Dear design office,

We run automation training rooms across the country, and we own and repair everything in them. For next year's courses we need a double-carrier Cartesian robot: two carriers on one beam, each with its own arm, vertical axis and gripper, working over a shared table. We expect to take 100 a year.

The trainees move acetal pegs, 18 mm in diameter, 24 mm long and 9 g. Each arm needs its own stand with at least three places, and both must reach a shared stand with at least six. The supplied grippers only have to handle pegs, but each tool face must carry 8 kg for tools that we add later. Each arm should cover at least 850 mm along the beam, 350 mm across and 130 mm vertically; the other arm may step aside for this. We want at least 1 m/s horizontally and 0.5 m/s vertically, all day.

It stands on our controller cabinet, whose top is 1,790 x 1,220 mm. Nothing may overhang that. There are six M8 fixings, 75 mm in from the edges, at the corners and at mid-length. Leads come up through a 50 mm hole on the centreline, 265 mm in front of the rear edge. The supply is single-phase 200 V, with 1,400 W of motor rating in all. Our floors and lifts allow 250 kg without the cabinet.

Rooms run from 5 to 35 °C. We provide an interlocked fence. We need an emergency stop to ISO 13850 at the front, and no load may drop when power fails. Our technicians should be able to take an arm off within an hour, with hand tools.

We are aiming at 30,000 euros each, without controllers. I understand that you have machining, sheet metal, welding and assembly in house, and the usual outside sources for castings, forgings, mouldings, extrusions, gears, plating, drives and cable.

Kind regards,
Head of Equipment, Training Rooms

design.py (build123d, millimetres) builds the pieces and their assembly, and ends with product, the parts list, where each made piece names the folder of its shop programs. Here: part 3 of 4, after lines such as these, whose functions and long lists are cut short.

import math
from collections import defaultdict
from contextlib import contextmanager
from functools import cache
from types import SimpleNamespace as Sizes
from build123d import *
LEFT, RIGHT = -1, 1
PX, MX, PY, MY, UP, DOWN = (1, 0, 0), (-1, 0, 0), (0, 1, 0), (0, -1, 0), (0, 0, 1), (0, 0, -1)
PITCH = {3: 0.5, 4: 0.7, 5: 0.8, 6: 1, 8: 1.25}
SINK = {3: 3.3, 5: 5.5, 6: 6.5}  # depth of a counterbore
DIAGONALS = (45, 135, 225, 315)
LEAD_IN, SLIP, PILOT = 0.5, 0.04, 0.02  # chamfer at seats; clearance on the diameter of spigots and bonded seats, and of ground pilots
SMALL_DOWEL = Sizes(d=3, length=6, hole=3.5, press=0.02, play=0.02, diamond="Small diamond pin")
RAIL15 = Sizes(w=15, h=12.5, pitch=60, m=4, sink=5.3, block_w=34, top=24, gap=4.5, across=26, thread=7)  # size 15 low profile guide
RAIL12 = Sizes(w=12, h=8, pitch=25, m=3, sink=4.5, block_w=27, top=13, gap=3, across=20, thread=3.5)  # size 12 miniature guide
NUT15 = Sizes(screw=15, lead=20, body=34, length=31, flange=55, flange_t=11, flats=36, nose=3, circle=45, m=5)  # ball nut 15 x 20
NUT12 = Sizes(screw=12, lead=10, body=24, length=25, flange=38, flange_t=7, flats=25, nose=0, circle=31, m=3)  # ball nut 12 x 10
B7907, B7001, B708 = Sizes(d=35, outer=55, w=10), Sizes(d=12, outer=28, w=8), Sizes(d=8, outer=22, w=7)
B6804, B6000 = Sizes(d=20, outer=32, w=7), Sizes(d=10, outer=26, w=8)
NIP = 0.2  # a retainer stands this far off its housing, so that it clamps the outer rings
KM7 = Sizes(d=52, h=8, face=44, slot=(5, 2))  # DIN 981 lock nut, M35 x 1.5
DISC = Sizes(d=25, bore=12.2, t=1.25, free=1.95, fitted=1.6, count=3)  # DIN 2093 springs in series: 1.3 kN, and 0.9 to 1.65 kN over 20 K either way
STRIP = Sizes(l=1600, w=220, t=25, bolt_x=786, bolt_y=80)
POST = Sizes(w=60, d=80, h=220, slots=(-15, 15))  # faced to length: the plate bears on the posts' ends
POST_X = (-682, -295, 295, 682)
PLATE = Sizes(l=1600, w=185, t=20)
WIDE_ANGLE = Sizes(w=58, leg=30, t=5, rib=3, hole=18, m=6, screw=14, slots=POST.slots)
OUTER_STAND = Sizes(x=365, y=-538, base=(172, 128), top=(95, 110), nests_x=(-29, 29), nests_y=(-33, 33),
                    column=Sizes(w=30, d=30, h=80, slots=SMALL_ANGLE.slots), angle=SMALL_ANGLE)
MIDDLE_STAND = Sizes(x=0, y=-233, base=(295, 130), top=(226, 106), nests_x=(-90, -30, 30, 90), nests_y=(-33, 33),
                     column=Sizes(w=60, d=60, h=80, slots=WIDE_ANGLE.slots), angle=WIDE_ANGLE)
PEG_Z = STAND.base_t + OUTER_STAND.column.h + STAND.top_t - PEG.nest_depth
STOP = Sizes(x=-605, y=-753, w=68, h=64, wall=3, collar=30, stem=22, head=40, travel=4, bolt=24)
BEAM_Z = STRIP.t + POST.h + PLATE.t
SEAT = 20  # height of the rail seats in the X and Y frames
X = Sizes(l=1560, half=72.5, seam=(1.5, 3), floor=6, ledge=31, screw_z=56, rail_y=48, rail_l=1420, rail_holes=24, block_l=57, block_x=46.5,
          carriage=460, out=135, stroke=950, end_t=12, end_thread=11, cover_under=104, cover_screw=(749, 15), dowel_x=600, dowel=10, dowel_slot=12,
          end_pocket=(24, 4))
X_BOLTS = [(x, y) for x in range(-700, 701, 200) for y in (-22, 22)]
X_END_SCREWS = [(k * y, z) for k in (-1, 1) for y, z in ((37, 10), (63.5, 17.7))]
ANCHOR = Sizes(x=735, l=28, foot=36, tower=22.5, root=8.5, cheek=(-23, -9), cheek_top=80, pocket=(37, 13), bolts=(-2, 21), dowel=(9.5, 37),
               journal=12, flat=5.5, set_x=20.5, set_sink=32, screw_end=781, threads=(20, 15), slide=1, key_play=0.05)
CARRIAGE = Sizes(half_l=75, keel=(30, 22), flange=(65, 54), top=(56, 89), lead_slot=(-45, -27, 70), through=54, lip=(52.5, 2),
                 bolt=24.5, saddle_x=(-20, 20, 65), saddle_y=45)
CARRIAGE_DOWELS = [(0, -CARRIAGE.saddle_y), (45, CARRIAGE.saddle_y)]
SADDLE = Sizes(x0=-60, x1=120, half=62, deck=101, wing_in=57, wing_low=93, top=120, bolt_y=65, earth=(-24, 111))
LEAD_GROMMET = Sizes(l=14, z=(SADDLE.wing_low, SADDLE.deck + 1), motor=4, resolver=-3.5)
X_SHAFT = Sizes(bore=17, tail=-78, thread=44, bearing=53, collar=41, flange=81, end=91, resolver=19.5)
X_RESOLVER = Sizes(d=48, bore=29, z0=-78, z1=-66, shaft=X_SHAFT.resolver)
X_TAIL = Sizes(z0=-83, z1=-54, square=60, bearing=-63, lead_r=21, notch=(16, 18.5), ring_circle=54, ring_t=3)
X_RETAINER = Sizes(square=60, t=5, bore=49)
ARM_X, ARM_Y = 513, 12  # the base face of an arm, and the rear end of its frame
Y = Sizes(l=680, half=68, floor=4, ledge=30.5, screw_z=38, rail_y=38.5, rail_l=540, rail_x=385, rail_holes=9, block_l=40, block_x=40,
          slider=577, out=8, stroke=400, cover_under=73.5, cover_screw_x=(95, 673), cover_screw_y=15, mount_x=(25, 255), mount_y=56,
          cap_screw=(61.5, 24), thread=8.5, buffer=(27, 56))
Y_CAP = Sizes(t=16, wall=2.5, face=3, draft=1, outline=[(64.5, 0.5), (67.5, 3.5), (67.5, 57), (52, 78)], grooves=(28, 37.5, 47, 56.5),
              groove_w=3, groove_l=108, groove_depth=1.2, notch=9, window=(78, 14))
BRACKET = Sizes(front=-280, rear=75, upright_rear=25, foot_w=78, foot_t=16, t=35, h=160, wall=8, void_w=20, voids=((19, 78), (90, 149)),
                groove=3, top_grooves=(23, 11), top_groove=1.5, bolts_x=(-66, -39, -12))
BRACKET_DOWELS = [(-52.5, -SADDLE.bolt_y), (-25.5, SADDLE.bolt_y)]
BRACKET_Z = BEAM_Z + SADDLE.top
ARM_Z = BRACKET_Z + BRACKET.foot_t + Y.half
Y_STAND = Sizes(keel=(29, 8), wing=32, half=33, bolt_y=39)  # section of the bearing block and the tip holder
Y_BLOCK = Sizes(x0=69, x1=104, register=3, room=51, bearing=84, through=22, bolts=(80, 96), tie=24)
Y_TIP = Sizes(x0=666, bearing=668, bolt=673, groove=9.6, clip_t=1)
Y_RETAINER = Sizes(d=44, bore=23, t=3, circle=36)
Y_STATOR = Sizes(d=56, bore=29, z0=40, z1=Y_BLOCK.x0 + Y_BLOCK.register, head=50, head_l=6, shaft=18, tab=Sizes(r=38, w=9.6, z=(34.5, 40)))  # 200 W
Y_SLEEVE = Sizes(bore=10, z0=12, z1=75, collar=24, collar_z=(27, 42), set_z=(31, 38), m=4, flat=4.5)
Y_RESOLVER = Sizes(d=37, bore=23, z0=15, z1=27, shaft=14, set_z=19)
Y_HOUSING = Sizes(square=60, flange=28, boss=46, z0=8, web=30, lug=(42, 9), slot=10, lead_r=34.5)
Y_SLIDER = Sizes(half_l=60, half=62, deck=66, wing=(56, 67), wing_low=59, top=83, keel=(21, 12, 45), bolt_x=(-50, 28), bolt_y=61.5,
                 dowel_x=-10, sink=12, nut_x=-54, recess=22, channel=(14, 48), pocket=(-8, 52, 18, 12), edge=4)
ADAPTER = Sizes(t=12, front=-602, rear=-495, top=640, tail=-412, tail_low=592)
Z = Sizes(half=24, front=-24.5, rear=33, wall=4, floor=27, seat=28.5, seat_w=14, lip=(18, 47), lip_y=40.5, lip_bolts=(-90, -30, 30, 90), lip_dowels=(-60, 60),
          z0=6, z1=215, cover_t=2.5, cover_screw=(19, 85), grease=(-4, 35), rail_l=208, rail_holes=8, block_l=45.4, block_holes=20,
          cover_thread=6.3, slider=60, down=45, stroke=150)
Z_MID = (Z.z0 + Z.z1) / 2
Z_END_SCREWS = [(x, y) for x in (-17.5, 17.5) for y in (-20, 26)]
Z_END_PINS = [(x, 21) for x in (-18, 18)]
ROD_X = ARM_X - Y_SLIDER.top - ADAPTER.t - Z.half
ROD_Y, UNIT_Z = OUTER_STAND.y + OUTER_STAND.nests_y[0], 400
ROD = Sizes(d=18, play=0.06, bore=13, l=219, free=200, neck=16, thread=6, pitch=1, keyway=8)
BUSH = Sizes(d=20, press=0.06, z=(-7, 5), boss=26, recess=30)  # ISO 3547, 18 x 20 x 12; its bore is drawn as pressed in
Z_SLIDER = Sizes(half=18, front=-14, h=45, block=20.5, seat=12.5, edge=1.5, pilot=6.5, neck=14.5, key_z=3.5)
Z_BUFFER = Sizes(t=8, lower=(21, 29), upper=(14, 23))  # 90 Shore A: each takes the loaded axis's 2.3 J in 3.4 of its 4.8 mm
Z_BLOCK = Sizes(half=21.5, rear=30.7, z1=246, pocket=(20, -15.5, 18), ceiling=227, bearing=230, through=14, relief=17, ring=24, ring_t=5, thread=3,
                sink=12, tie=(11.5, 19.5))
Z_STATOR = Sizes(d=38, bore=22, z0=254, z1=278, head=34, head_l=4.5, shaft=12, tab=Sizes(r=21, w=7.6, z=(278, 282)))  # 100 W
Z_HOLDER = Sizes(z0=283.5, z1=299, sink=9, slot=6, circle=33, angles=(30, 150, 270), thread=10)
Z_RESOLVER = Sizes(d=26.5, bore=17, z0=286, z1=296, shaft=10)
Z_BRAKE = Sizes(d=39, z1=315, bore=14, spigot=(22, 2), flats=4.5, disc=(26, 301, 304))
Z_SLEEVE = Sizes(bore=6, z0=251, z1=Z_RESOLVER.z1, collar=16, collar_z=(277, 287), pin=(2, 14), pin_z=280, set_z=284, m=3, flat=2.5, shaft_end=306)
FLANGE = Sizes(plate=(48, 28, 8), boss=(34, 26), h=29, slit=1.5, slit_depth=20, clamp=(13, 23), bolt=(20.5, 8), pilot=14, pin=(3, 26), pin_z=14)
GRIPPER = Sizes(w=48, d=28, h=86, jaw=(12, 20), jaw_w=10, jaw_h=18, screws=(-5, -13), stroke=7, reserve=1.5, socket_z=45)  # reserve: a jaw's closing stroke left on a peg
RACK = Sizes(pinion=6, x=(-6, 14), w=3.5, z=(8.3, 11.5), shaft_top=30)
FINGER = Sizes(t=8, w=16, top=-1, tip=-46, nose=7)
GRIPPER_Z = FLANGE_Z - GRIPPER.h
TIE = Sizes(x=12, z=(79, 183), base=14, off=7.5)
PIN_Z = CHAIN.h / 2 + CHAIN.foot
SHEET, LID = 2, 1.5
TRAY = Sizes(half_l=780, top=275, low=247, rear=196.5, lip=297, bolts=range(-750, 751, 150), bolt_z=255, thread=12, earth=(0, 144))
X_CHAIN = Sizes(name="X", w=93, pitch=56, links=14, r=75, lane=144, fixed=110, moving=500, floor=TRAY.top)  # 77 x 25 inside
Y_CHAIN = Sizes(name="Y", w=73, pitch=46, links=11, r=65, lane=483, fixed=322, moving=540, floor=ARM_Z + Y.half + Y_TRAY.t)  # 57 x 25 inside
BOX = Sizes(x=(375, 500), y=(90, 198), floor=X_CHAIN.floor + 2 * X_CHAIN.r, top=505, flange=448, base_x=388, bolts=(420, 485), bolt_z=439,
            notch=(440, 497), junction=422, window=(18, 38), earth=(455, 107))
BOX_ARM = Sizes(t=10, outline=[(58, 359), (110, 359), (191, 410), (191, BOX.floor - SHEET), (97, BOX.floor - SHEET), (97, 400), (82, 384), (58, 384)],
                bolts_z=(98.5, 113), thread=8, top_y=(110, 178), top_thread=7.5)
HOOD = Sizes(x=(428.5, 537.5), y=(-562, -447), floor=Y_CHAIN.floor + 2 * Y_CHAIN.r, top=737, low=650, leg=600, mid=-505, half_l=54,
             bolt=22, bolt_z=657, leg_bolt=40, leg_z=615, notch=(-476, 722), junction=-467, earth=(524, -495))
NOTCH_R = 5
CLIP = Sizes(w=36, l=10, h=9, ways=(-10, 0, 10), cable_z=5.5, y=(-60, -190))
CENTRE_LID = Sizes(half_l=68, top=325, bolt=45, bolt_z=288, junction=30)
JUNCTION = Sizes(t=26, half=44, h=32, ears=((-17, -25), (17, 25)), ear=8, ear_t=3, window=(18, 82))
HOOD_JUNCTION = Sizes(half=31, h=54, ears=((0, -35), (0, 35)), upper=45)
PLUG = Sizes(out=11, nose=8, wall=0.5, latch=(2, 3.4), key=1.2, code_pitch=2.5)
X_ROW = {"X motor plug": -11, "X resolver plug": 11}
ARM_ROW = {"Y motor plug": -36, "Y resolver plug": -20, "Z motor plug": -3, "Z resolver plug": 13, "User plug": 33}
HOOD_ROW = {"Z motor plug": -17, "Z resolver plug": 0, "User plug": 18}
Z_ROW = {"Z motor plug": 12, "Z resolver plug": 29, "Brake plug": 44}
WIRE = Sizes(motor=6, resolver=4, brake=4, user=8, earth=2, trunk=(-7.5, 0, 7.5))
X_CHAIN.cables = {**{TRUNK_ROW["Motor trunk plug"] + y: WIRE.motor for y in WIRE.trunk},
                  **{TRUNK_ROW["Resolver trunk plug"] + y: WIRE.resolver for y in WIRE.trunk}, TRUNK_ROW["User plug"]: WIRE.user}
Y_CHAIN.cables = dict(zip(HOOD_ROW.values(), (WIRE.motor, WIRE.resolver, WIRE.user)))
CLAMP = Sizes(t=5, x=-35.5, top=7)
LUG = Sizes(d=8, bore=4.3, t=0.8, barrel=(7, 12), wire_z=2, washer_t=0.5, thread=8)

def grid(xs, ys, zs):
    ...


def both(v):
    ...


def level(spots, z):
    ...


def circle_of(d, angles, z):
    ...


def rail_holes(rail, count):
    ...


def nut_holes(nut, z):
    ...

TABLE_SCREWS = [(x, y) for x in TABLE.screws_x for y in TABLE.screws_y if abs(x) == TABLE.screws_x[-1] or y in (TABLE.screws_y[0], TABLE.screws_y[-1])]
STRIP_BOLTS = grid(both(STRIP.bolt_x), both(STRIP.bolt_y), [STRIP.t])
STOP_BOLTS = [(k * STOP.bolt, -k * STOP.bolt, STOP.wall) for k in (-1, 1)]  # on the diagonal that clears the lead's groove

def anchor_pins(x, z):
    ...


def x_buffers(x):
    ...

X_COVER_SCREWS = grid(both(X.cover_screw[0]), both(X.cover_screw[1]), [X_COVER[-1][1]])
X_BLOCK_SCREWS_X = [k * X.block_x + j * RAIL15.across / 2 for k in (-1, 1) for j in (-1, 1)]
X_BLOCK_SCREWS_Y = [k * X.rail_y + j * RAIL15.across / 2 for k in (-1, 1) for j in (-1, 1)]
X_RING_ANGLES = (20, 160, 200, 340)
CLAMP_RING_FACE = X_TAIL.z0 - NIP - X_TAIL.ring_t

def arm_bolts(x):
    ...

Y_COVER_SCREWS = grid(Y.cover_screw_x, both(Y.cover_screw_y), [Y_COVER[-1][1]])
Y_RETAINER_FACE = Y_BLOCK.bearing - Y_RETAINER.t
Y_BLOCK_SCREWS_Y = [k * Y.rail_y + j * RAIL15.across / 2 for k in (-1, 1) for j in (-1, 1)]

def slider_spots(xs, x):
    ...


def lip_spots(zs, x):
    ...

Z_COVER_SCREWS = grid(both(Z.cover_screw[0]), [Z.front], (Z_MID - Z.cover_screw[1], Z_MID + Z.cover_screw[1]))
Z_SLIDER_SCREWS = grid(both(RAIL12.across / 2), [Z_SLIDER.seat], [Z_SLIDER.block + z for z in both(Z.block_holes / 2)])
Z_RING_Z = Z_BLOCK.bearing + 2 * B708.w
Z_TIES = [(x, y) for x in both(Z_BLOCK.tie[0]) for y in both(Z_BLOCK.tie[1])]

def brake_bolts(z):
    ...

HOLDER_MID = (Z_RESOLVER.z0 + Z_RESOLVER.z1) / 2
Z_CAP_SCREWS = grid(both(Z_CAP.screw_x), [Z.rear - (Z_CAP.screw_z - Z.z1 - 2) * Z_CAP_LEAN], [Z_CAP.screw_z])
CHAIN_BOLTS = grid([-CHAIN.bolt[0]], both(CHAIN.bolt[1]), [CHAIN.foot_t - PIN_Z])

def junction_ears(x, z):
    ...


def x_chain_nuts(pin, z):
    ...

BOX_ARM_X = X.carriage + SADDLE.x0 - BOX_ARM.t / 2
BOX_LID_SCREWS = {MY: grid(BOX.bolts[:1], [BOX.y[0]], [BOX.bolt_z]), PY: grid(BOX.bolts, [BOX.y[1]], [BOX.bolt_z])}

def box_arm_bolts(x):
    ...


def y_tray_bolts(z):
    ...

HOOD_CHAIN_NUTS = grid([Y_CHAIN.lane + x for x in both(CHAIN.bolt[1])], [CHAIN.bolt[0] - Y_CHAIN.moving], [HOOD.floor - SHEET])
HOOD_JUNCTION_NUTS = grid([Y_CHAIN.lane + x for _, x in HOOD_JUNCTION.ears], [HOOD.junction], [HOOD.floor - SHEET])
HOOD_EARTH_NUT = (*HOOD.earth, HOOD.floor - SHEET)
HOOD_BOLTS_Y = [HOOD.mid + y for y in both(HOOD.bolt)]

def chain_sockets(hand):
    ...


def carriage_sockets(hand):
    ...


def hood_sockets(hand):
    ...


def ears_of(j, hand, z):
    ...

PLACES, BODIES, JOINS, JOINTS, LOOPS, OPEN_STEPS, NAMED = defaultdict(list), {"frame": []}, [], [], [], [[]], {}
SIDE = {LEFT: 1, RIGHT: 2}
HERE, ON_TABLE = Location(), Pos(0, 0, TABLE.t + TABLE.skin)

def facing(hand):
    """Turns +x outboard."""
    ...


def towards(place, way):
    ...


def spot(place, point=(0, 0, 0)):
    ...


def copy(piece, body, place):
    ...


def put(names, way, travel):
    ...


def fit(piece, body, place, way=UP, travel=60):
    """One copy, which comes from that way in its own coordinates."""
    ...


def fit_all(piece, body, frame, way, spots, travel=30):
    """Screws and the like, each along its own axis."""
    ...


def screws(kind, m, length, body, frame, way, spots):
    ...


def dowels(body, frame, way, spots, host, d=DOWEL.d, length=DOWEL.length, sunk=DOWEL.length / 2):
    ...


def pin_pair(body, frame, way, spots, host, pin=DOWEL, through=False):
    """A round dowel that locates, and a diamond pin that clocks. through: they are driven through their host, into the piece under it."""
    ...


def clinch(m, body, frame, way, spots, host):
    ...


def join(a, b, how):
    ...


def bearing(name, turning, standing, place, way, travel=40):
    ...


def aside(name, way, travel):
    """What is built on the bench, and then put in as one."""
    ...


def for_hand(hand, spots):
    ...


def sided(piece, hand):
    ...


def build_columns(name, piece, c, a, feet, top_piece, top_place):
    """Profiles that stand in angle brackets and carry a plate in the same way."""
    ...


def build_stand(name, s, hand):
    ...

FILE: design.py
def build_support():
    fit("Table plate", "frame", HERE)
    fit("Table skin", "frame", HERE)
    screws("Button", 5, 12, "frame", HERE, UP, level(TABLE_SCREWS, 0))
    fit("Base strip", "frame", HERE)
    screws("Cap", 8, 40, "frame", HERE, UP, STRIP_BOLTS)
    build_columns("beam plate", "Post", POST, WIDE_ANGLE, [Pos(x, 0, STRIP.t) for x in POST_X], "Beam plate", Pos(0, 0, BEAM_Z - PLATE.t))
    o, m = OUTER_STAND, MIDDLE_STAND
    middle = build_stand("Middle", m, RIGHT)
    for hand, peg, shared_x in ((LEFT, "Red peg", m.nests_x[1]), (RIGHT, "Black peg", m.nests_x[3])):
        nest = build_stand("Outer", o, hand)
        for y in o.nests_y:
            join(fit(peg, "frame", Pos(hand * (o.x + o.nests_x[0]), o.y + y, PEG_Z)), nest, "rests")
        join(fit(peg, "frame", Pos(shared_x, m.y + m.nests_y[1], PEG_Z)), middle, "rests")
        NAMED["peg", hand] = fit(peg, f"rod {SIDE[hand]}", Pos(hand * ROD_X, ROD_Y, PEG_Z))  # only the fingers' friction carries it
    stop = Pos(STOP.x, STOP.y, 0)
    put([copy("Stop box", "frame", stop), copy("Emergency stop button", "stop button", stop)], UP, 60)
    fit_all("Cap screw M4x12", "frame", stop, UP, STOP_BOLTS, 80)


BEAM = Pos(0, 0, BEAM_Z)
LEAD_SLOT_X, LEAD_SLOT_Z = sum(CARRIAGE.lead_slot[:2]) / 2, sum(LEAD_GROMMET.z) / 2


def along_screw(height):
    """Turns a round part's z onto a module's screw."""
    return Location(Plane((0, 0, height), PY, PX))


def carriage_frame(hand):
    return Pos(hand * X.carriage, 0, BEAM_Z) * facing(hand)


def arm_frame(hand):
    return Location(Plane((hand * ARM_X, ARM_Y, ARM_Z), MY, (-hand, 0, 0)))


def unit_frame(hand):
    return Pos(hand * ROD_X, ROD_Y, UNIT_Z)


def build_hollow_motor(hand):
    body, rotor, frame = f"carriage {SIDE[hand]}", f"X rotor {SIDE[hand]}", carriage_frame(hand)
    axis, bolts = frame * along_screw(X.screw_z), both(CARRIAGE.bolt)
    housing = fit("Carriage body", body, frame)
    with aside(rotor, towards(axis, UP), 180):  # the lock nut is tightened in the open, before the magnets go on
        shaft = fit("Hollow shaft", rotor, axis)
        fit("X retainer", body, axis, DOWN, 170)
        for i in (1, 0):
            bearing("7907", rotor, body, axis * Pos(0, 0, X_SHAFT.bearing + i * B7907.w), DOWN, 160)
        fit("Shaft lock nut", rotor, axis * Pos(0, 0, X_SHAFT.bearing - KM7.h), DOWN, 140)
        magnets = join(fit("X rotor magnets", rotor, axis, DOWN, 115), shaft, "glue")
    screws("Cap", 4, 12, body, axis, UP, grid(bolts, bolts, [CARRIAGE.half_l + NIP + X_RETAINER.t]))
    NAMED["X motor", hand] = [join(fit("X stator", body, axis, DOWN, 125), housing, "glue"), magnets]
    with aside(f"tail {SIDE[hand]}", towards(axis, DOWN), 40):
        fit("Tail housing", body, axis)
        inner, _ = bearing("6804", rotor, body, axis * Pos(0, 0, X_TAIL.bearing), UP)
        fit("X resolver", body, axis, DOWN, 30)
    join(inner, shaft, "press")
    screws("Cap", 4, 16, body, axis, DOWN, grid(bolts, bolts, [X_TAIL.z0]))
    join(fit("X resolver rotor", rotor, axis, DOWN, 30), shaft, "glue")
    fit("Clamp ring", body, axis, DOWN, 20)
    screws("Button", 3, 8, body, axis, DOWN, circle_of(X_TAIL.ring_circle, X_RING_ANGLES, CLAMP_RING_FACE))
    fit_all("X buffer", body, frame, MX, x_buffers(-CARRIAGE.half_l), 15)  # they meet the other carriage's before the grippers can


def build_beam():
    fit("X frame", "frame", BEAM)
    screws("Cap", 8, 20, "frame", BEAM, UP, level(X_BOLTS, X.floor))
    dowels("frame", BEAM, UP, grid(both(X.dowel_x), [0], [0]), "Beam plate-1", X.dowel, 20, 14)
    for y in both(X.rail_y):
        rail = BEAM * Pos(0, y, SEAT)
        fit("X rail", "frame", rail, UP, 100)
        screws("Cap", 4, 16, "frame", rail, UP, grid(rail_holes(RAIL15, X.rail_holes), [0], [RAIL15.h - RAIL15.sink]))
        for hand in SIDE:
            put([copy("X guide block", f"carriage {SIDE[hand]}", rail * Pos(hand * X.carriage + x, 0, 0)) for x in both(X.block_x)], (hand, 0, 0), 420)
    ends = [BEAM * facing(hand) for hand in SIDE]
    for hand, n in SIDE.items():
        with aside(f"hollow motor {n}", UP, 100):
            build_hollow_motor(hand)
        fit_all("Cap screw M4x16", f"carriage {n}", carriage_frame(hand), UP, grid(X_BLOCK_SCREWS_X, X_BLOCK_SCREWS_Y, [CARRIAGE.flange[1]]), 70)
    screw = fit("X ball screw", "frame", BEAM * along_screw(X.screw_z), UP, X.l + 20)
    for hand, end in zip(SIDE, ends):
        body, rotor, frame, slides = f"carriage {SIDE[hand]}", f"X rotor {SIDE[hand]}", carriage_frame(hand), hand == RIGHT
        nut, face = frame * along_screw(X.screw_z) * Pos(0, 0, X_SHAFT.end), end * along_screw(X.screw_z) * Pos(0, 0, ANCHOR.x + ANCHOR.l)
        NAMED["X screw", hand] = [fit("X ball nut", rotor, nut, UP, 240), screw]  # screwed on from its transfer sleeve
        screws("Cap", 5, 20, rotor, nut, UP, nut_holes(NUT15, NUT15.flange_t))
        with aside(f"anchor {SIDE[hand]}", (hand, 0, 0), 120):
            anchor = fit("Screw anchor", "frame", end * Pos(ANCHOR.x, 0, 0))
            fit_all("X buffer", "frame", end, MX, x_buffers(ANCHOR.x + ANCHOR.cheek[0]), 15)
        pin_pair("frame", end, UP, anchor_pins(ANCHOR.x, SEAT), anchor, through=True)
        screws("Cap", 6, 25, "frame", end, UP, grid([ANCHOR.x + x for x in ANCHOR.bolts], both(X.rail_y), [ANCHOR.foot]))
        for i in range(DISC.count * slides):
            fit("Disc spring", "frame", face * Pos(0, 0, (i + i % 2) * DISC.fitted) * Rot(180 * (i % 2), 0, 0), DOWN if i % 2 else UP, 30)
        for i in range(2):
            fit("Lock nut M12x1", "frame", face * Pos(0, 0, DISC.count * DISC.fitted * slides + i * ANCHOR.journal / 2), UP, 30)
        fit_all("Set screw M5x10", "frame", end, UP, [(ANCHOR.x + ANCHOR.set_x, 0, X.screw_z + ANCHOR.flat + ANCHOR.key_play * slides + 10)], 50)
        pin_pair(body, frame, UP, level(CARRIAGE_DOWELS, CARRIAGE.top[1]), f"Carriage body-{SIDE[hand]}")
        with aside(f"saddle {SIDE[hand]}", UP, 60):
            saddle = fit(sided("saddle", hand), body, frame)
            join(fit("Lead grommet", body, frame * Pos(LEAD_SLOT_X, hand * SADDLE.bolt_y, LEAD_SLOT_Z), DOWN, 20), saddle, "glue")
        screws("Cap", 6, 16, body, frame, UP, grid(CARRIAGE.saddle_x, both(CARRIAGE.saddle_y), [SADDLE.deck - SINK[6]]))
    fit("X cover", "frame", BEAM)
    screws("Button", 4, 16, "frame", BEAM, UP, X_COVER_SCREWS)
    for end in ends:
        fit("X end plate", "frame", end * Pos(X.l / 2, 0, 0), PX)
        screws("Cap", 5, 16, "frame", end, PX, [(X.l / 2 + X.end_t - SINK[5], y, z) for y, z in X_END_SCREWS])


def y_motor_axis(hand):
    """The terminal lug points up on both arms."""
    return arm_frame(hand) * along_screw(Y.screw_z) * facing(hand)


def build_arm(hand):
    body, rotor, slide, frame = f"carriage {SIDE[hand]}", f"Y rotor {SIDE[hand]}", f"slider {SIDE[hand]}", arm_frame(hand)
    axis, slider, ties = y_motor_axis(hand), frame * Pos(Y.slider, 0, 0), both(Y_BLOCK.tie)
    nut = axis * Pos(0, 0, Y.slider + Y_SLIDER.nut_x - NUT15.flange_t)
    fit("Y frame", body, frame)
    for y in both(Y.rail_y):
        rail = frame * Pos(Y.rail_x, y, SEAT)
        fit("Y rail", body, rail)
        screws("Cap", 4, 16, body, rail, UP, grid(rail_holes(RAIL15, Y.rail_holes), [0], [RAIL15.h - RAIL15.sink]))
        put([copy("Y guide block", slide, slider * Pos(x, y, SEAT)) for x in both(Y.block_x)], MY, 190)
    with aside(f"Y drive {SIDE[hand]}", towards(frame, UP), 90):
        NAMED["Y screw", hand] = put([copy("Y ball screw", rotor, axis), copy("Y ball nut", slide, nut)], UP, 60)
        fit("Y slider", slide, slider, PX, 180)
        screws("Cap", 5, 20, slide, nut, DOWN, nut_holes(NUT15, 0))
        with aside(f"Y bearing block {SIDE[hand]}", PY, 110):
            fit("Y bearing block", body, frame)
            for i in (1, 0):
                bearing("7001", rotor, body, axis * Pos(0, 0, Y_BLOCK.bearing + i * B7001.w), DOWN)
            fit("Y retainer", body, axis, DOWN)
            screws("Button", 3, 8, body, axis, DOWN, circle_of(Y_RETAINER.circle, DIAGONALS, Y_RETAINER_FACE))
            fit_all("Buffer", body, frame, PX, grid([Y_BLOCK.x1], both(Y.buffer[0]), [Y.buffer[1]]), 15)
        fit_all("Lock nut M12x1", rotor, axis, DOWN, [(0, 0, Y_BLOCK.bearing)], 80)
        inner, _ = bearing("6000", rotor, body, axis * Pos(0, 0, Y_TIP.bearing), UP)
        join(inner, NAMED["Y screw", hand][0], "press")
        join(fit("Circlip", rotor, axis * Pos(0, 0, Y_TIP.bearing + B6000.w), UP, 20), NAMED["Y screw", hand][0], "snap")
        fit("Tip holder", body, frame, PX)
        fit_all("Buffer", body, frame, MX, grid([Y_TIP.x0], both(Y.buffer[0]), [Y.buffer[1]]), 9)
    screws("Cap", 4, 16, slide, slider, UP, grid(both(Y.block_x), Y_BLOCK_SCREWS_Y, [Y_SLIDER.deck - Y_SLIDER.sink]))
    screws("Cap", 5, 20, body, frame, UP, grid((*Y_BLOCK.bolts, Y_TIP.bolt), both(Y_STAND.bolt_y), [Y_STAND.wing]))
    with aside(rotor, PY, 90):
        sleeve = fit("Y rotor sleeve", rotor, axis)
        magnets = join(fit("Y rotor magnets", rotor, axis), sleeve, "glue")
        join(fit("Y resolver rotor", rotor, axis, DOWN), sleeve, "glue")
    fit_all("Set screw M4x6", rotor, axis, PY, grid([0], [Y_SLEEVE.flat + 6], Y_SLEEVE.set_z), 12)
    NAMED["Y motor", hand] = [fit("Y stator", body, axis, DOWN, 90), magnets]
    with aside(f"Y end housing {SIDE[hand]}", PY, 60):
        fit("Y end housing", body, axis)
        fit("Y resolver", body, axis, DOWN)
        for way in (PY, MY):
            fit_all("Set screw M3x4", body, axis, way, [(0, way[1] * ((Y_RESOLVER.d - SLIP) / 2 + 4), Y_RESOLVER.set_z)], 10)
    screws("Cap", 4, 50, body, axis, DOWN, grid(ties, ties, [Y_HOUSING.flange]))
    fit("Y cover", body, frame)
    screws("Button", 4, 10, body, frame, UP, Y_COVER_SCREWS)
    for piece, place in (("Y front cap", frame * Pos(Y.l, 0, 0)), ("Y rear cap", frame * Rot(0, 0, 180))):
        fit(piece, body, place, PX)
        screws("Button", 4, 10, body, place, PX, grid([Y_CAP.face], both(Y.cap_screw[0]), [Y.cap_screw[1]]))


def build_z_unit(hand):
    body, rotor, rod, frame = f"slider {SIDE[hand]}", f"Z rotor {SIDE[hand]}", f"rod {SIDE[hand]}", unit_frame(hand)
    rail, slider = frame * Location(Plane((0, Z.seat, 0), UP, MY)), frame * Pos(0, 0, Z.slider)
    nut = slider * Location(Plane((0, 0, Z_SLIDER.h + NUT12.flange_t), PY, DOWN))
    channel = fit("Z frame", body, frame * Pos(0, 0, Z_MID) * Rot(0, 90 - 90 * hand, 0) * Pos(0, 0, -Z_MID))
    fit("Z rail", body, rail * Pos(Z_MID, 0, 0))
    screws("Cap", 3, 8, body, rail * Pos(Z_MID, 0, 0), UP, grid(rail_holes(RAIL12, Z.rail_holes), [0], [RAIL12.h - RAIL12.sink]))
    fit("Z guide block", rod, rail * Pos(Z.slider + Z_SLIDER.block, 0, 0), PX, 170)
    with aside(f"Z slider {SIDE[hand]}", UP, 170):
        carrier = fit("Z slider", rod, slider)
        dowels(rod, slider, MY, [(0, -ROD.keyway - 0.1, Z_SLIDER.key_z)], carrier, SMALL_DOWEL.d, SMALL_DOWEL.length, 0)
    fit_all("Button screw M3x6", rod, slider, MY, Z_SLIDER_SCREWS, 50)
    NAMED["rod", hand] = fit("Rod", rod, slider * Pos(0, 0, -ROD.free), DOWN, 80)
    fit("Rod nut", rod, slider * Pos(0, 0, Z_SLIDER.neck), UP, 150)
    NAMED["Z screw", hand] = put([copy("Z ball screw", rotor, frame), copy("Z ball nut", rod, nut)], UP, 210)
    fit_all("Cap screw M3x12", rod, nut, DOWN, nut_holes(NUT12, 0), 120)
    for way, z in ((DOWN, Z.z0), (UP, Z.z1)):
        pin_pair(body, frame, way, level(Z_END_PINS, z), channel, SMALL_DOWEL)
    with aside(f"rod guide {SIDE[hand]}", DOWN, 170):
        guide = fit("Rod guide", body, frame)
        join(fit("Rod bush", body, frame, DOWN), guide, "press")
        join(fit("Lower buffer", body, frame * Pos(0, 0, BUSH.z[1])), guide, "glue")
    screws("Cap", 3, 8, body, frame, DOWN, level(Z_END_SCREWS, SINK[3]))
    with aside(f"Z bearing block {SIDE[hand]}", UP, 100):
        block = fit("Z bearing block", body, frame)
        join(fit("Upper buffer", body, frame * Pos(0, 0, Z_BLOCK.ceiling - Z_BUFFER.t), DOWN), block, "glue")
        for i in range(2):
            bearing("708", rotor, body, frame * Pos(0, 0, Z_BLOCK.bearing + i * B708.w), UP)
    screws("Cap", 3, 25, body, frame, UP, level(Z_END_SCREWS, Z_BLOCK.z1 - Z_BLOCK.sink))
    fit_all("Lock nut M8x1", rotor, frame, UP, [(0, 0, Z_RING_Z)], 70)
    fit("Ring nut", body, frame * Pos(0, 0, Z_RING_Z), UP, 70)
    with aside(rotor, UP, 60):
        sleeve = fit("Z rotor sleeve", rotor, frame)
        magnets = join(fit("Z rotor magnets", rotor, frame, DOWN), sleeve, "glue")
        join(fit("Z resolver rotor", rotor, frame), sleeve, "glue")
    join(fit_all("Spring pin 2x14", rotor, frame, PX, [(0, 0, Z_SLEEVE.pin_z)], 20)[0], sleeve, "press")
    fit_all("Set screw M3x5", rotor, frame, MY, [(0, -Z_SLEEVE.flat - 5, Z_SLEEVE.set_z)], 12)
    with aside(f"Z motor {SIDE[hand]}", UP, 70):
        housing = fit("Z motor housing", body, frame)
        NAMED["Z motor", hand] = [join(fit("Z stator", body, frame * Rot(0, 0, 90)), housing, "glue"), magnets]
    with aside(f"resolver holder {SIDE[hand]}", UP, 40):
        fit("Resolver holder", body, frame)
        fit("Z resolver", body, frame, DOWN)
        fit_all("Set screw M3x6", body, frame, PX, [((Z_RESOLVER.d - SLIP) / 2 + 6, 0, HOLDER_MID)], 12)
    screws("Cap", 3, 50, body, frame, UP, level(Z_TIES, Z_HOLDER.z1 - Z_HOLDER.sink))
    put([copy("Brake", body, frame), copy("Brake disc", rotor, frame)], UP, 50)
    screws("Button", 3, 25, body, frame, UP, brake_bolts(Z_BRAKE.z1))
    fit("Z cover", body, frame, MY)
    screws("Button", 3, 8, body, frame * Pos(0, -Z.cover_t, 0), MY, Z_COVER_SCREWS)
    fit("Z cap", body, frame, UP, 120)
    screws("Button", 3, 8, body, frame, PY, Z_CAP_SCREWS)


def gripper_frame(hand):
    return Pos(hand * ROD_X, ROD_Y, GRIPPER_Z) * facing(hand)


def build_side(hand):
    n, inboard, outboard, unit = SIDE[hand], (-hand, 0, 0), (hand, 0, 0), unit_frame(hand)
    carriage, slide, rod, bracket, tool = f"carriage {n}", f"slider {n}", f"rod {n}", Pos(hand * ARM_X, 0, BRACKET_Z), gripper_frame(hand)
    pin_pair(carriage, bracket, UP, for_hand(hand, level(BRACKET_DOWELS, 0)), sided("saddle-1", hand))
    fit(sided("arm bracket", hand), carriage, bracket)
    screws("Cap", 6, 20, carriage, bracket, UP, for_hand(hand, grid(BRACKET.bolts_x, both(SADDLE.bolt_y), [BRACKET.foot_t - SINK[6]])))
    with aside(f"arm {n}", inboard, 100):
        build_arm(hand)
    fit_all("Cap screw M6x20", carriage, bracket, outboard, arm_bolts(hand * BRACKET.wall), 50)
    pin_pair(slide, unit, inboard, slider_spots([Y_SLIDER.dowel_x], hand * (Z.half + ADAPTER.t)), f"Y slider-{n}")
    adapter = fit(sided("adapter", hand), slide, unit, inboard)
    screws("Cap", 6, 16, slide, unit, inboard, slider_spots(Y_SLIDER.bolt_x, hand * (Z.half + SINK[6])))
    pin_pair(slide, unit, inboard, lip_spots(Z.lip_dowels, hand * Z.half), adapter)
    jaws = {f"{which} jaw {n}": tool * Rot(0, 0, turn) * Pos(GRIPPER.reserve, 0, 0) for which, turn in (("outer", 0), ("inner", 180))}
    with aside(f"Z unit {n}", inboard, 60):
        build_z_unit(hand)
        flange = tool * Pos(0, 0, GRIPPER.h)
        with aside(f"tool {n}", DOWN, 40):
            NAMED["gripper", hand] = put([copy("Gripper", rod, tool), *(copy("Gripper jaw", jaw, place) for jaw, place in jaws.items()),
                                          copy("Gripper pinion", f"pinion {n}", tool)], UP, 40)
            join(fit("Tool flange", rod, flange), NAMED["rod", hand], "clamp")
            screws("Cap", 3, 16, rod, flange, UP, grid(both(FLANGE.bolt[0]), both(FLANGE.bolt[1]), [FLANGE.plate[2]]))
        join(fit_all("Spring pin 3x26", rod, flange, MY, [(0, 0, FLANGE.pin_z)], 35)[0], f"Tool flange-{n}", "press")
        screws("Cap", 4, 25, rod, flange, MY, grid(both(FLANGE.clamp[0]), [-FLANGE.boss[1] / 2], [FLANGE.clamp[1]]))
    screws("Cap", 5, 16, slide, unit, inboard, lip_spots(Z.lip_bolts, hand * Z.lip[0]))
    for jaw, place in jaws.items():
        fit("Finger", jaw, place, PX, 15)
        screws("Cap", 3, 12, jaw, place, PX, grid([GRIPPER.jaw[1] + FINGER.t - SINK[3]], [0], GRIPPER.screws))
    for z in TIE.z:
        join(fit("Cable tie", slide, unit * Location(Plane((hand * TIE.x, Z.front - Z.cover_t, z), PX, MY))), f"Z cover-{n}", "glue")


def chain_frame(c, hand):
    """x runs from the fixed end toward the bend, at the height of the lower run's pins."""
    if c is X_CHAIN:
        return Pos(hand * c.fixed, c.lane, c.floor + PIN_Z) * facing(hand)
    return Pos(hand * c.lane, -c.fixed, c.floor + PIN_Z) * Rot(0, 0, -90)


def chain_pins(c, moved):
    """The pins (x, z), with the moving end that much further toward the bend."""
    def track(s, bend):
        turn = min(max(s - bend, 0) / c.r, math.pi)
        return min(s, bend) + c.r * math.sin(turn) - max(s - bend - math.pi * c.r, 0), c.r - c.r * math.cos(turn)

    reach = c.moving - c.fixed + moved
    bend = (c.links * c.pitch - math.pi * c.r + reach) / 2
    for _ in range(8):
        pins, s = [(0, 0)], 0
        for _ in range(c.links):
            for _ in range(12):
                s += c.pitch - math.dist(track(s, bend), pins[-1])
            pins.append(track(s, bend))
        bend += (reach - pins[-1][0]) / 2
    return pins


def link_angles(c, moved):
    pins = chain_pins(c, moved)
    return [abs(math.degrees(math.atan2(b[1] - a[1], b[0] - a[0]))) for a, b in zip(pins, pins[1:])]


def hinge_angles(c, moved):
    angles = link_angles(c, moved)
    return [b - a for a, b in zip([0, *angles], angles)]


def link_name(c, hand, i):
    return f"{c.name}{SIDE[hand]} chain link {i + 1}"


def link_places(c, hand):
    return [chain_frame(c, hand) * Pos(x, 0, z) * Rot(0, -angle, 0) for (x, z), angle in zip(chain_pins(c, 0), link_angles(c, 0))]

def build_chain(c, hand, standing, moving):
    start = chain_frame(c, hand)
    end, most, before = start * Pos(c.moving - c.fixed, 0, 2 * c.r), math.degrees(2 * math.asin(c.pitch / 2 / c.r)), standing
    for piece, body, place in (("fixed end", standing, start), ("moving end", moving, end)):
        put([copy(f"{c.name} chain {piece}", body, place), copy(f"{c.name} cable clamp", body, place * Pos(CLAMP.x, 0, 0) * facing(hand))], UP, 40)
        screws("Button", 4, 8, body, place, UP, CHAIN_BOLTS)
    for i, (place, bent) in enumerate(zip(link_places(c, hand), hinge_angles(c, 0))):
        link = link_name(c, hand, i)
        OPEN_STEPS[-1].append({"put": [copy(f"{c.name} chain link", link, place)], "in_place": "opened"})  # bought linked, and snapped into its ends
        JOINTS.append({"name": link, "type": "hinge", "on": before, "moves": link, "at": spot(place), "axis": towards(place, MY),
                       "range": [round(-bent - 1, 1), round(most - bent + 1, 1)], "limp": True})
        before = link
    LOOPS.append({"between": [before, moving], "at": spot(end), "axis": towards(end, MY)})


def junction_frame(hand, x, z):
    return Pos(hand * x, X_CHAIN.lane, z) * facing(hand)


def build_connector(piece, j, hand, body, frame, sockets):
    fit(sided(piece, hand), body, frame, UP, 40)
    screws("Button", 3, 8, body, frame, UP, ears_of(j, hand, JUNCTION.ear_t))
    for name, place in sockets(hand):
        fit(name, body, frame * place, UP, 15)


SADDLE_EARTH = (X.carriage + SADDLE.earth[0], X.half, BEAM_Z + SADDLE.earth[1])


def lug_z(hand):
    return TRAY.top + LUG.washer_t + (SIDE[hand] - 1) * LUG.t


def build_earth(body, *lugs):
    """A screw of its own, with a toothed washer that bites through the finish."""
    fit("Lock washer", body, lugs[0], UP, 15)
    for i, place in enumerate(lugs):
        fit("Earth lug", body, place * Pos(0, 0, LUG.washer_t + i * LUG.t), UP, 15)
    fit("Earth screw M4x8", body, lugs[0] * Pos(0, 0, LUG.washer_t + len(lugs) * LUG.t), UP, 30)


def screw_lid(body, way, spots):
    """Toothed washers bite through the anodising, and earth the lid."""
    fit_all("Lock washer", body, HERE, way, spots, 15)
    screws("Button", 4, 6, body, Pos(Vector(way) * LUG.washer_t), way, spots)


def guard_edge(body, lid, hand, start, along, outward):
    place = Location(Plane(*for_hand(hand, [start, along, outward])))
    join(fit("Edge guard", body, place, UP, 8), lid, "glue")


def build_wiring():
    with aside("tray", PY, 60):
        tray, under = fit("X tray", "frame", HERE), TRAY.top - SHEET
        clinch(4, "frame", HERE, DOWN, [(*TRAY.earth, under), *x_chain_nuts(X_CHAIN.fixed, under), *x_chain_nuts(-X_CHAIN.fixed, under)], tray)
        clinch(3, "frame", HERE, DOWN, [ear for x in both(CENTRE_LID.junction) for ear in junction_ears(x, under)], tray)
        clinch(4, "frame", HERE, MY, grid(both(CENTRE_LID.bolt), [TRAY.rear - SHEET], [CENTRE_LID.bolt_z]), tray)
    screws("Button", 5, 12, "frame", HERE, PY, grid(TRAY.bolts, [PLATE.w / 2 + SHEET], [TRAY.bolt_z]))
    build_earth("frame", *(Pos(*TRAY.earth, TRAY.top) * facing(hand) for hand in SIDE))
    for hand, n in SIDE.items():
        carriage, slide, inboard, outboard = f"carriage {n}", f"slider {n}", (-hand, 0, 0), (hand, 0, 0)
        build_connector("base connector", JUNCTION, hand, "frame", junction_frame(hand, CENTRE_LID.junction, TRAY.top), chain_sockets)
        build_earth(carriage, Location(Plane((hand * SADDLE_EARTH[0], *SADDLE_EARTH[1:]), inboard, PY)))
        fit("Box arm", carriage, Pos(hand * BOX_ARM_X, 0, 0), inboard, 30)
        screws("Cap", 4, 16, carriage, HERE, inboard, box_arm_bolts(hand * (BOX_ARM_X - BOX_ARM.t / 2)))
        with aside(f"box base {n}", UP, 60):
            base, under = fit(sided("box base", hand), carriage, HERE), BOX.floor - SHEET
            clinch(4, carriage, HERE, DOWN, for_hand(hand, [*x_chain_nuts(X_CHAIN.moving, under), (*BOX.earth, under)]), base)
            clinch(3, carriage, HERE, DOWN, junction_ears(hand * BOX.junction, under), base)
            for (_, k, _), spots in BOX_LID_SCREWS.items():
                clinch(4, carriage, Pos(0, -k * (LID + SHEET), 0), (0, -k, 0), for_hand(hand, spots), base)
        screws("Button", 4, 8, carriage, HERE, UP, grid([hand * BOX_ARM_X], BOX_ARM.top_y, [BOX.floor]))
        build_earth(carriage, Location(Plane((hand * BOX.earth[0], BOX.earth[1], BOX.floor), inboard, UP)))
        build_connector("carriage connector", JUNCTION, hand, carriage, junction_frame(hand, BOX.junction, BOX.floor), carriage_sockets)
        fit(sided("Y tray", hand), carriage, HERE)
        screws("Flat", 4, 12, carriage, HERE, UP, for_hand(hand, y_tray_bolts(Y_CHAIN.floor)))
        with aside(f"hood base {n}", outboard, 60):
            base = fit(sided("hood base", hand), slide, HERE)
            clinch(4, slide, HERE, DOWN, for_hand(hand, [*HOOD_CHAIN_NUTS, HOOD_EARTH_NUT]), base)
            clinch(3, slide, HERE, DOWN, for_hand(hand, HOOD_JUNCTION_NUTS), base)
            for way, x in zip((outboard, inboard), HOOD.x):
                clinch(4, slide, HERE, way, grid([hand * x + way[0] * (LID + SHEET)], HOOD_BOLTS_Y, [HOOD.bolt_z]), base)
        screws("Button", 5, 12, slide, HERE, outboard, grid([hand * (HOOD.x[0] + LID + SHEET)], [HOOD.mid + y for y in both(HOOD.leg_bolt)], [HOOD.leg_z]))
        build_connector("hood connector", HOOD_JUNCTION, hand, slide, Pos(hand * Y_CHAIN.lane, HOOD.junction, HOOD.floor) * Rot(0, 0, -90), hood_sockets)
        build_earth(slide, Location(Plane((hand * HOOD.earth[0], HOOD.earth[1], HOOD.floor), PY, UP)))
        for y in CLIP.y:
            join(fit("Cable clip", carriage, Pos(hand * Y_CHAIN.lane, y, ARM_Z + Y.half) * facing(hand)), f"Y frame-{n}", "glue")
        build_chain(X_CHAIN, hand, "frame", carriage)
        build_chain(Y_CHAIN, hand, carriage, slide)
        lid, (x, z), y = fit(sided("box lid", hand), carriage, HERE, UP, 100), BOX.notch, BOX.y[0] + LID / 2
        guard_edge(carriage, lid, hand, (x, y, z - NOTCH_R), DOWN, PX)
        guard_edge(carriage, lid, hand, (BOX.x[1], y, z), MX, DOWN)
        for way, spots in BOX_LID_SCREWS.items():
            screw_lid(carriage, way, for_hand(hand, spots))
        lid = fit(sided("hood lid", hand), slide, HERE, UP, 100)
        guard_edge(slide, lid, hand, (HOOD.x[0] + LID / 2, HOOD.notch[0], HOOD.notch[1] - NOTCH_R), DOWN, PY)
        for way, x in zip((inboard, outboard), HOOD.x):
            screw_lid(slide, way, grid([hand * x], HOOD_BOLTS_Y, [HOOD.bolt_z]))
    fit("Centre lid", "frame", HERE)
    screw_lid("frame", PY, grid(both(CENTRE_LID.bolt), [BOX.y[1]], [CENTRE_LID.bolt_z]))


def build_robot():
    build_support()
    build_beam()
    for hand in SIDE:
        build_side(hand)
    build_wiring()


JAW_RANGE = [-GRIPPER.reserve, GRIPPER.stroke - GRIPPER.reserve]  # from shut on a peg


def axes(hand):
    n, x_range = SIDE[hand], sorted([hand * X.out, hand * (X.out - X.stroke)])
    x_at, y_at = spot(carriage_frame(hand), (0, 0, X.screw_z)), spot(arm_frame(hand), (Y.slider, 0, Y.screw_z))
    z_at, jaw_at, lifted = spot(unit_frame(hand), (0, 0, Z.slider)), spot(gripper_frame(hand)), {f"Z{n}": LIFT}
    parked = {f"Z{SIDE[-hand]}": LIFT, f"X{SIDE[-hand]}": -hand * X.out}  # the carriages share the beam: a full stroke needs the other one at its end
    return [
        {"name": f"X{n}", "type": "slide", "on": "frame", "moves": f"carriage {n}", "at": x_at, "axis": PX, "range": x_range, "after": lifted | parked},
        {"name": f"Y{n}", "type": "slide", "on": f"carriage {n}", "moves": f"slider {n}", "at": y_at, "axis": PY, "range": [-Y.out, Y.stroke - Y.out], "after": lifted},
        {"name": f"Z{n}", "type": "slide", "on": f"slider {n}", "moves": f"rod {n}", "at": z_at, "axis": UP, "range": [-Z.down, Z.stroke - Z.down],
         "after": {f"Y{n}": Y.stroke / 2}},
        {"name": f"grip {n}", "type": "slide", "on": f"rod {n}", "moves": f"outer jaw {n}", "at": jaw_at, "axis": [hand, 0, 0], "range": JAW_RANGE},
        {"name": f"second jaw {n}", "type": "slide", "on": f"rod {n}", "moves": f"inner jaw {n}", "at": jaw_at, "axis": [-hand, 0, 0], "range": JAW_RANGE},
        {"name": f"grip {n} rotor", "type": "hinge", "on": f"rod {n}", "moves": f"pinion {n}", "at": jaw_at, "axis": UP},
        {"name": f"X{n} rotor", "type": "hinge", "on": f"carriage {n}", "moves": f"X rotor {n}", "at": x_at, "axis": PX},
        {"name": f"Y{n} rotor", "type": "hinge", "on": f"carriage {n}", "moves": f"Y rotor {n}", "at": y_at, "axis": PY},
        {"name": f"Z{n} rotor", "type": "hinge", "on": f"slider {n}", "moves": f"Z rotor {n}", "at": z_at, "axis": UP}]


def couples(hand):
    n, (_, outer, inner, pinion), turn = SIDE[hand], NAMED["gripper", hand], -360 / (math.pi * RACK.pinion)
    ratios = {"X": 360 / NUT15.lead, "Y": -360 / NUT15.lead, "Z": -360 / NUT12.lead}  # right-hand screws
    return [*({"follows": f"{a}{n} rotor", "drive": f"{a}{n}", "ratio": ratio, "between": NAMED[f"{a} screw", hand], "unit": True} for a, ratio in ratios.items()),
            {"follows": f"grip {n} rotor", "drive": f"grip {n}", "ratio": turn, "between": [pinion, outer], "unit": True},
            {"follows": f"second jaw {n}", "drive": f"grip {n} rotor", "ratio": 1 / turn, "between": [inner, pinion], "unit": True}]


def drives(hand):
    n = SIDE[hand]
    return [{"joint": f"X{n}", "by": NAMED["X motor", hand], "rated": 339, "peak": 1000, "speed": 1200},
            {"joint": f"Y{n}", "by": NAMED["Y motor", hand], "rated": 170, "peak": 500, "speed": 1200},
            {"joint": f"Z{n}", "by": NAMED["Z motor", hand], "rated": 169, "peak": 500, "speed": 600, "brake": True},
            {"joint": f"grip {n}", "by": NAMED["gripper", hand][:2], "rated": 40, "peak": 40, "speed": 100}]


def through_chain(c, hand, offset, standing, moving):
    """A cable's points in both clamps and in the middle of each link, offset toward +y (X chain) or outboard (Y chain)."""
    start, y = chain_frame(c, hand), hand * offset
    return [[standing, spot(start, (CLAMP.x, y, 0)), towards(start, PX)],
            *([link_name(c, hand, i), spot(place, (c.pitch / 2, y, 0)), towards(place, PX)] for i, place in enumerate(link_places(c, hand))),
            [moving, spot(start, (c.moving - c.fixed + CLAMP.x, y, 2 * c.r)), towards(start, MX)]]


def cable(d, *runs, finish="black rubber"):
    return {"d": d, "finish": finish, "through": [point for run in runs for point in run]}


def harness(hand):
    def run(body, *points):
        name = body if body == "frame" else f"{body} {SIDE[hand]}"
        return [[name, spot(HERE, (hand * x, y, z)), [hand * way[0], *way[1:]]] for x, y, z, way in points]

    face, lane, x_in, y_in = JUNCTION.t / 2 + PLUG.out, X_CHAIN.lane, BOX.floor + PIN_Z, HOOD.floor + PIN_Z
    top, under, screw_x = BOX.floor + JUNCTION.h + PLUG.out, BOX.floor - PLUG.out, ARM_X - Y.screw_z
    motor_x, resolver_x = (X.carriage + LEAD_SLOT_X + x for x in (LEAD_GROMMET.motor, LEAD_GROMMET.resolver))
    (earth_x, earth_y, earth_z), barrel_z = SADDLE_EARTH, LUG.washer_t + LUG.wire_z
    out_z, screw_z, arm_top, tie_y = BEAM_Z + LEAD_SLOT_Z, BEAM_Z + X.screw_z, ARM_Z + Y.half, ROD_Y + Z.front - Z.cover_t - TIE.off
    carriage, slider = f"carriage {SIDE[hand]}", f"slider {SIDE[hand]}"
    found = [cable(d, run("frame", (CENTRE_LID.junction + face, lane + y, TRAY.top + PIN_Z, PX)), through_chain(X_CHAIN, hand, y, "frame", carriage),
                   run("carriage", (BOX.junction + face, lane + y, x_in, MX))) for y, d in X_CHAIN.cables.items()]

    def from_box(plug, d, x, z, slant=0.2, forward=0.6):
        y, bend, out = lane + ARM_ROW[plug], 3.5 * d, math.sqrt(1 - forward ** 2)
        return run("carriage", (BOX.junction, y, top, UP), (BOX.junction + out * bend, y - forward * bend, top + bend, (out, -forward, 0)), (x, BOX.y[0], z, (slant, -1, 0)))

    def to_hood(plug, d, x, z, way):
        clip, offset = Y_CHAIN.lane + CLIP.ways[way], HOOD_ROW[plug]
        return cable(d, from_box(plug, d, x, z),
                     run("carriage", (clip, 58, 517, (0, -0.3, 1)), (clip, 25, arm_top + 9, MY), *((clip, y, arm_top + CLIP.cable_z, MY) for y in CLIP.y)),
                     through_chain(Y_CHAIN, hand, offset, carriage, slider), run("slider", (Y_CHAIN.lane + offset, HOOD.junction - face, y_in, PY)))

    def to_z_unit(plug, d, radius, z):
        start = HOOD.floor + Z_ROW[plug]
        return cable(d, run("slider", (Y_CHAIN.lane - HOOD_JUNCTION.half - PLUG.out, HOOD.junction, start, MX), (HOOD.x[0] - 2, HOOD.junction, start, MX),
                            (ROD_X, ROD_Y + 62, UNIT_Z + z, MY), (ROD_X, ROD_Y + radius, UNIT_Z + z, MY)))

    return found + [
        cable(WIRE.earth, run("frame", *((x, lane, lug_z(hand) + LUG.wire_z, MX) for x in (CENTRE_LID.junction - JUNCTION.t / 2, LUG.barrel[1]))), finish="green plastic"),
        cable(WIRE.earth, run("carriage", (earth_x - LUG.barrel[1], earth_y + barrel_z, earth_z, MX), (409, 92, earth_z + 2, PY), (BOX.junction - 3.5, lane, BOX.floor, UP)),
              finish="green plastic"),
        cable(WIRE.earth, run("carriage", *((x, BOX.earth[1], BOX.floor + barrel_z, MX) for x in (BOX.earth[0] - LUG.barrel[1], BOX.junction + JUNCTION.t / 2))),
              finish="green plastic"),
        cable(WIRE.earth, run("slider", (HOOD.earth[0], HOOD.earth[1] + LUG.barrel[1], HOOD.floor + barrel_z, PY),
                              (Y_CHAIN.lane + HOOD_JUNCTION.half, HOOD.junction, y_in, MX)), finish="green plastic"),
        cable(WIRE.motor, run("carriage", (motor_x, 16, screw_z + 19, (0, 0.6, 0.8)), (motor_x, 54, out_z, PY), (motor_x, 95, out_z, PY),
                              (BOX.junction, lane + X_ROW["X motor plug"], under, UP))),
        cable(WIRE.resolver, run("carriage", (X.carriage + X_RESOLVER.z1, 0, screw_z + X_TAIL.lead_r, PX), (X.carriage + X_TAIL.z1 + 0.5, 0, screw_z + X_TAIL.lead_r, PX),
                                 (resolver_x, 12, screw_z + 27, (0, 0.85, 0.5)), (resolver_x, 54, out_z, PY), (resolver_x, 105, out_z, PY),
                                 (BOX.junction, lane + X_ROW["X resolver plug"], under, UP))),
        cable(WIRE.motor, from_box("Y motor plug", WIRE.motor, 456, 487, 0.7, 0.35),
              run("carriage", *((screw_x, y, ARM_Z + Y_HOUSING.lead_r, MY) for y in (32, ARM_Y - Y_STATOR.tab.z[0])))),
        cable(WIRE.resolver, from_box("Y resolver plug", WIRE.resolver, 460, 478), run("carriage", *((screw_x, y, ARM_Z - 15, MY) for y in (32, ARM_Y - Y_RESOLVER.z0)))),
        to_hood("Z motor plug", WIRE.motor, 471, 486, 0),
        to_hood("Z resolver plug", WIRE.resolver, 480, 486, 1),
        to_hood("User plug", WIRE.user, 489, 489, 2),
        to_z_unit("Z motor plug", WIRE.motor, Z_STATOR.tab.r, sum(Z_STATOR.tab.z) / 2),
        to_z_unit("Z resolver plug", WIRE.resolver, Z_RESOLVER.d / 2, HOLDER_MID),
        to_z_unit("Brake plug", WIRE.brake, Z_BRAKE.d / 2, Z_BRAKE.z1 - 8),
        cable(WIRE.user, run("slider", (Y_CHAIN.lane, HOOD.junction - face, HOOD.floor + HOOD_JUNCTION.upper, MY), (474, -566, 719, (-0.3, -1, 0)),
                             (440, -604, 713, (-1, -0.25, 0)), (394, -607, 711, (-1, 0, -0.1)), (346, -607, 676, DOWN), (380, -607, 624, (0.75, 0, -0.65)),
                             (ROD_X + TIE.x, tie_y, UNIT_Z + TIE.z[1], DOWN), (ROD_X + TIE.x, tie_y, UNIT_Z + TIE.z[0], DOWN)),
              run("rod", (378 + 16 * hand, -672, 320, (0.1, 0, -1)),  # hangs in a bow that is long enough for the whole stroke
                  (422, -604, 258, (0.3, 0.8, -0.5)), (ROD_X + GRIPPER.w / 2 + 9, ROD_Y, GRIPPER_Z + GRIPPER.socket_z, DOWN)))]


LIFT = 80


def travel(start, goal, seconds):
    """Both arms from start to goal (0: over their own stand, 1: over the middle stand), with their chains rolling along."""
    moves, count = [], 16
    for step in range(1, count + 1):
        move = {}
        for (hand, n), a, b in zip(SIDE.items(), start, goal):
            share = a + (b - a) * step / count
            inward, back = share * (ROD_X - MIDDLE_STAND.nests_x[2]), share * (MIDDLE_STAND.y + MIDDLE_STAND.nests_y[0] - ROD_Y)
            move |= {f"X{n}": -hand * inward, f"Y{n}": back}
            for c, moved in ((X_CHAIN, -inward), (Y_CHAIN, -back)):
                move |= {link_name(c, hand, i): round(now - rest, 3) for i, (now, rest) in enumerate(zip(hinge_angles(c, moved), hinge_angles(c, 0)))}
        moves.append({"move": move, "seconds": round(seconds / count, 3), "steady": True})
    return moves


def set_down(*sides):
    """Lower the peg into its nest, let go and grip again."""
    return [{"move": {f"{joint}{n}": value for n in sides}, "seconds": seconds} for joint, value, seconds in (("Z", 0, 0.4), ("grip ", JAW_RANGE[1], 0.2), ("grip ", 0, 0.2))]


def lift(*sides):
    return [{"move": {f"Z{n}": LIFT for n in sides}, "seconds": 0.4}]


def made(material, finish, *names, **more):
    return {name: {"folder": name.lower().replace(" ", "_"), "material": material, "finish": finish, **more} for name in names}


def bought(what, material, finish, grams, threads=(), **more):
    return {"bought": what, "material": material, "finish": finish, "grams": grams, **({"threads": list(threads)} if threads else {}), **more}


def threads(d, spots, length, pitch=None, male=False, way=DOWN):
    return [{"male": male, "d": d, "pitch": pitch or PITCH[d], "from": list(s), "to": [a + length * w for a, w in zip(s, way)]} for s in spots]


def ball_bearing(name, what, inner, outer):
    return {f"{name} inner ring": bought(what, "steel", "steel", inner), f"{name} outer ring": bought(what, "steel", "steel", outer)}
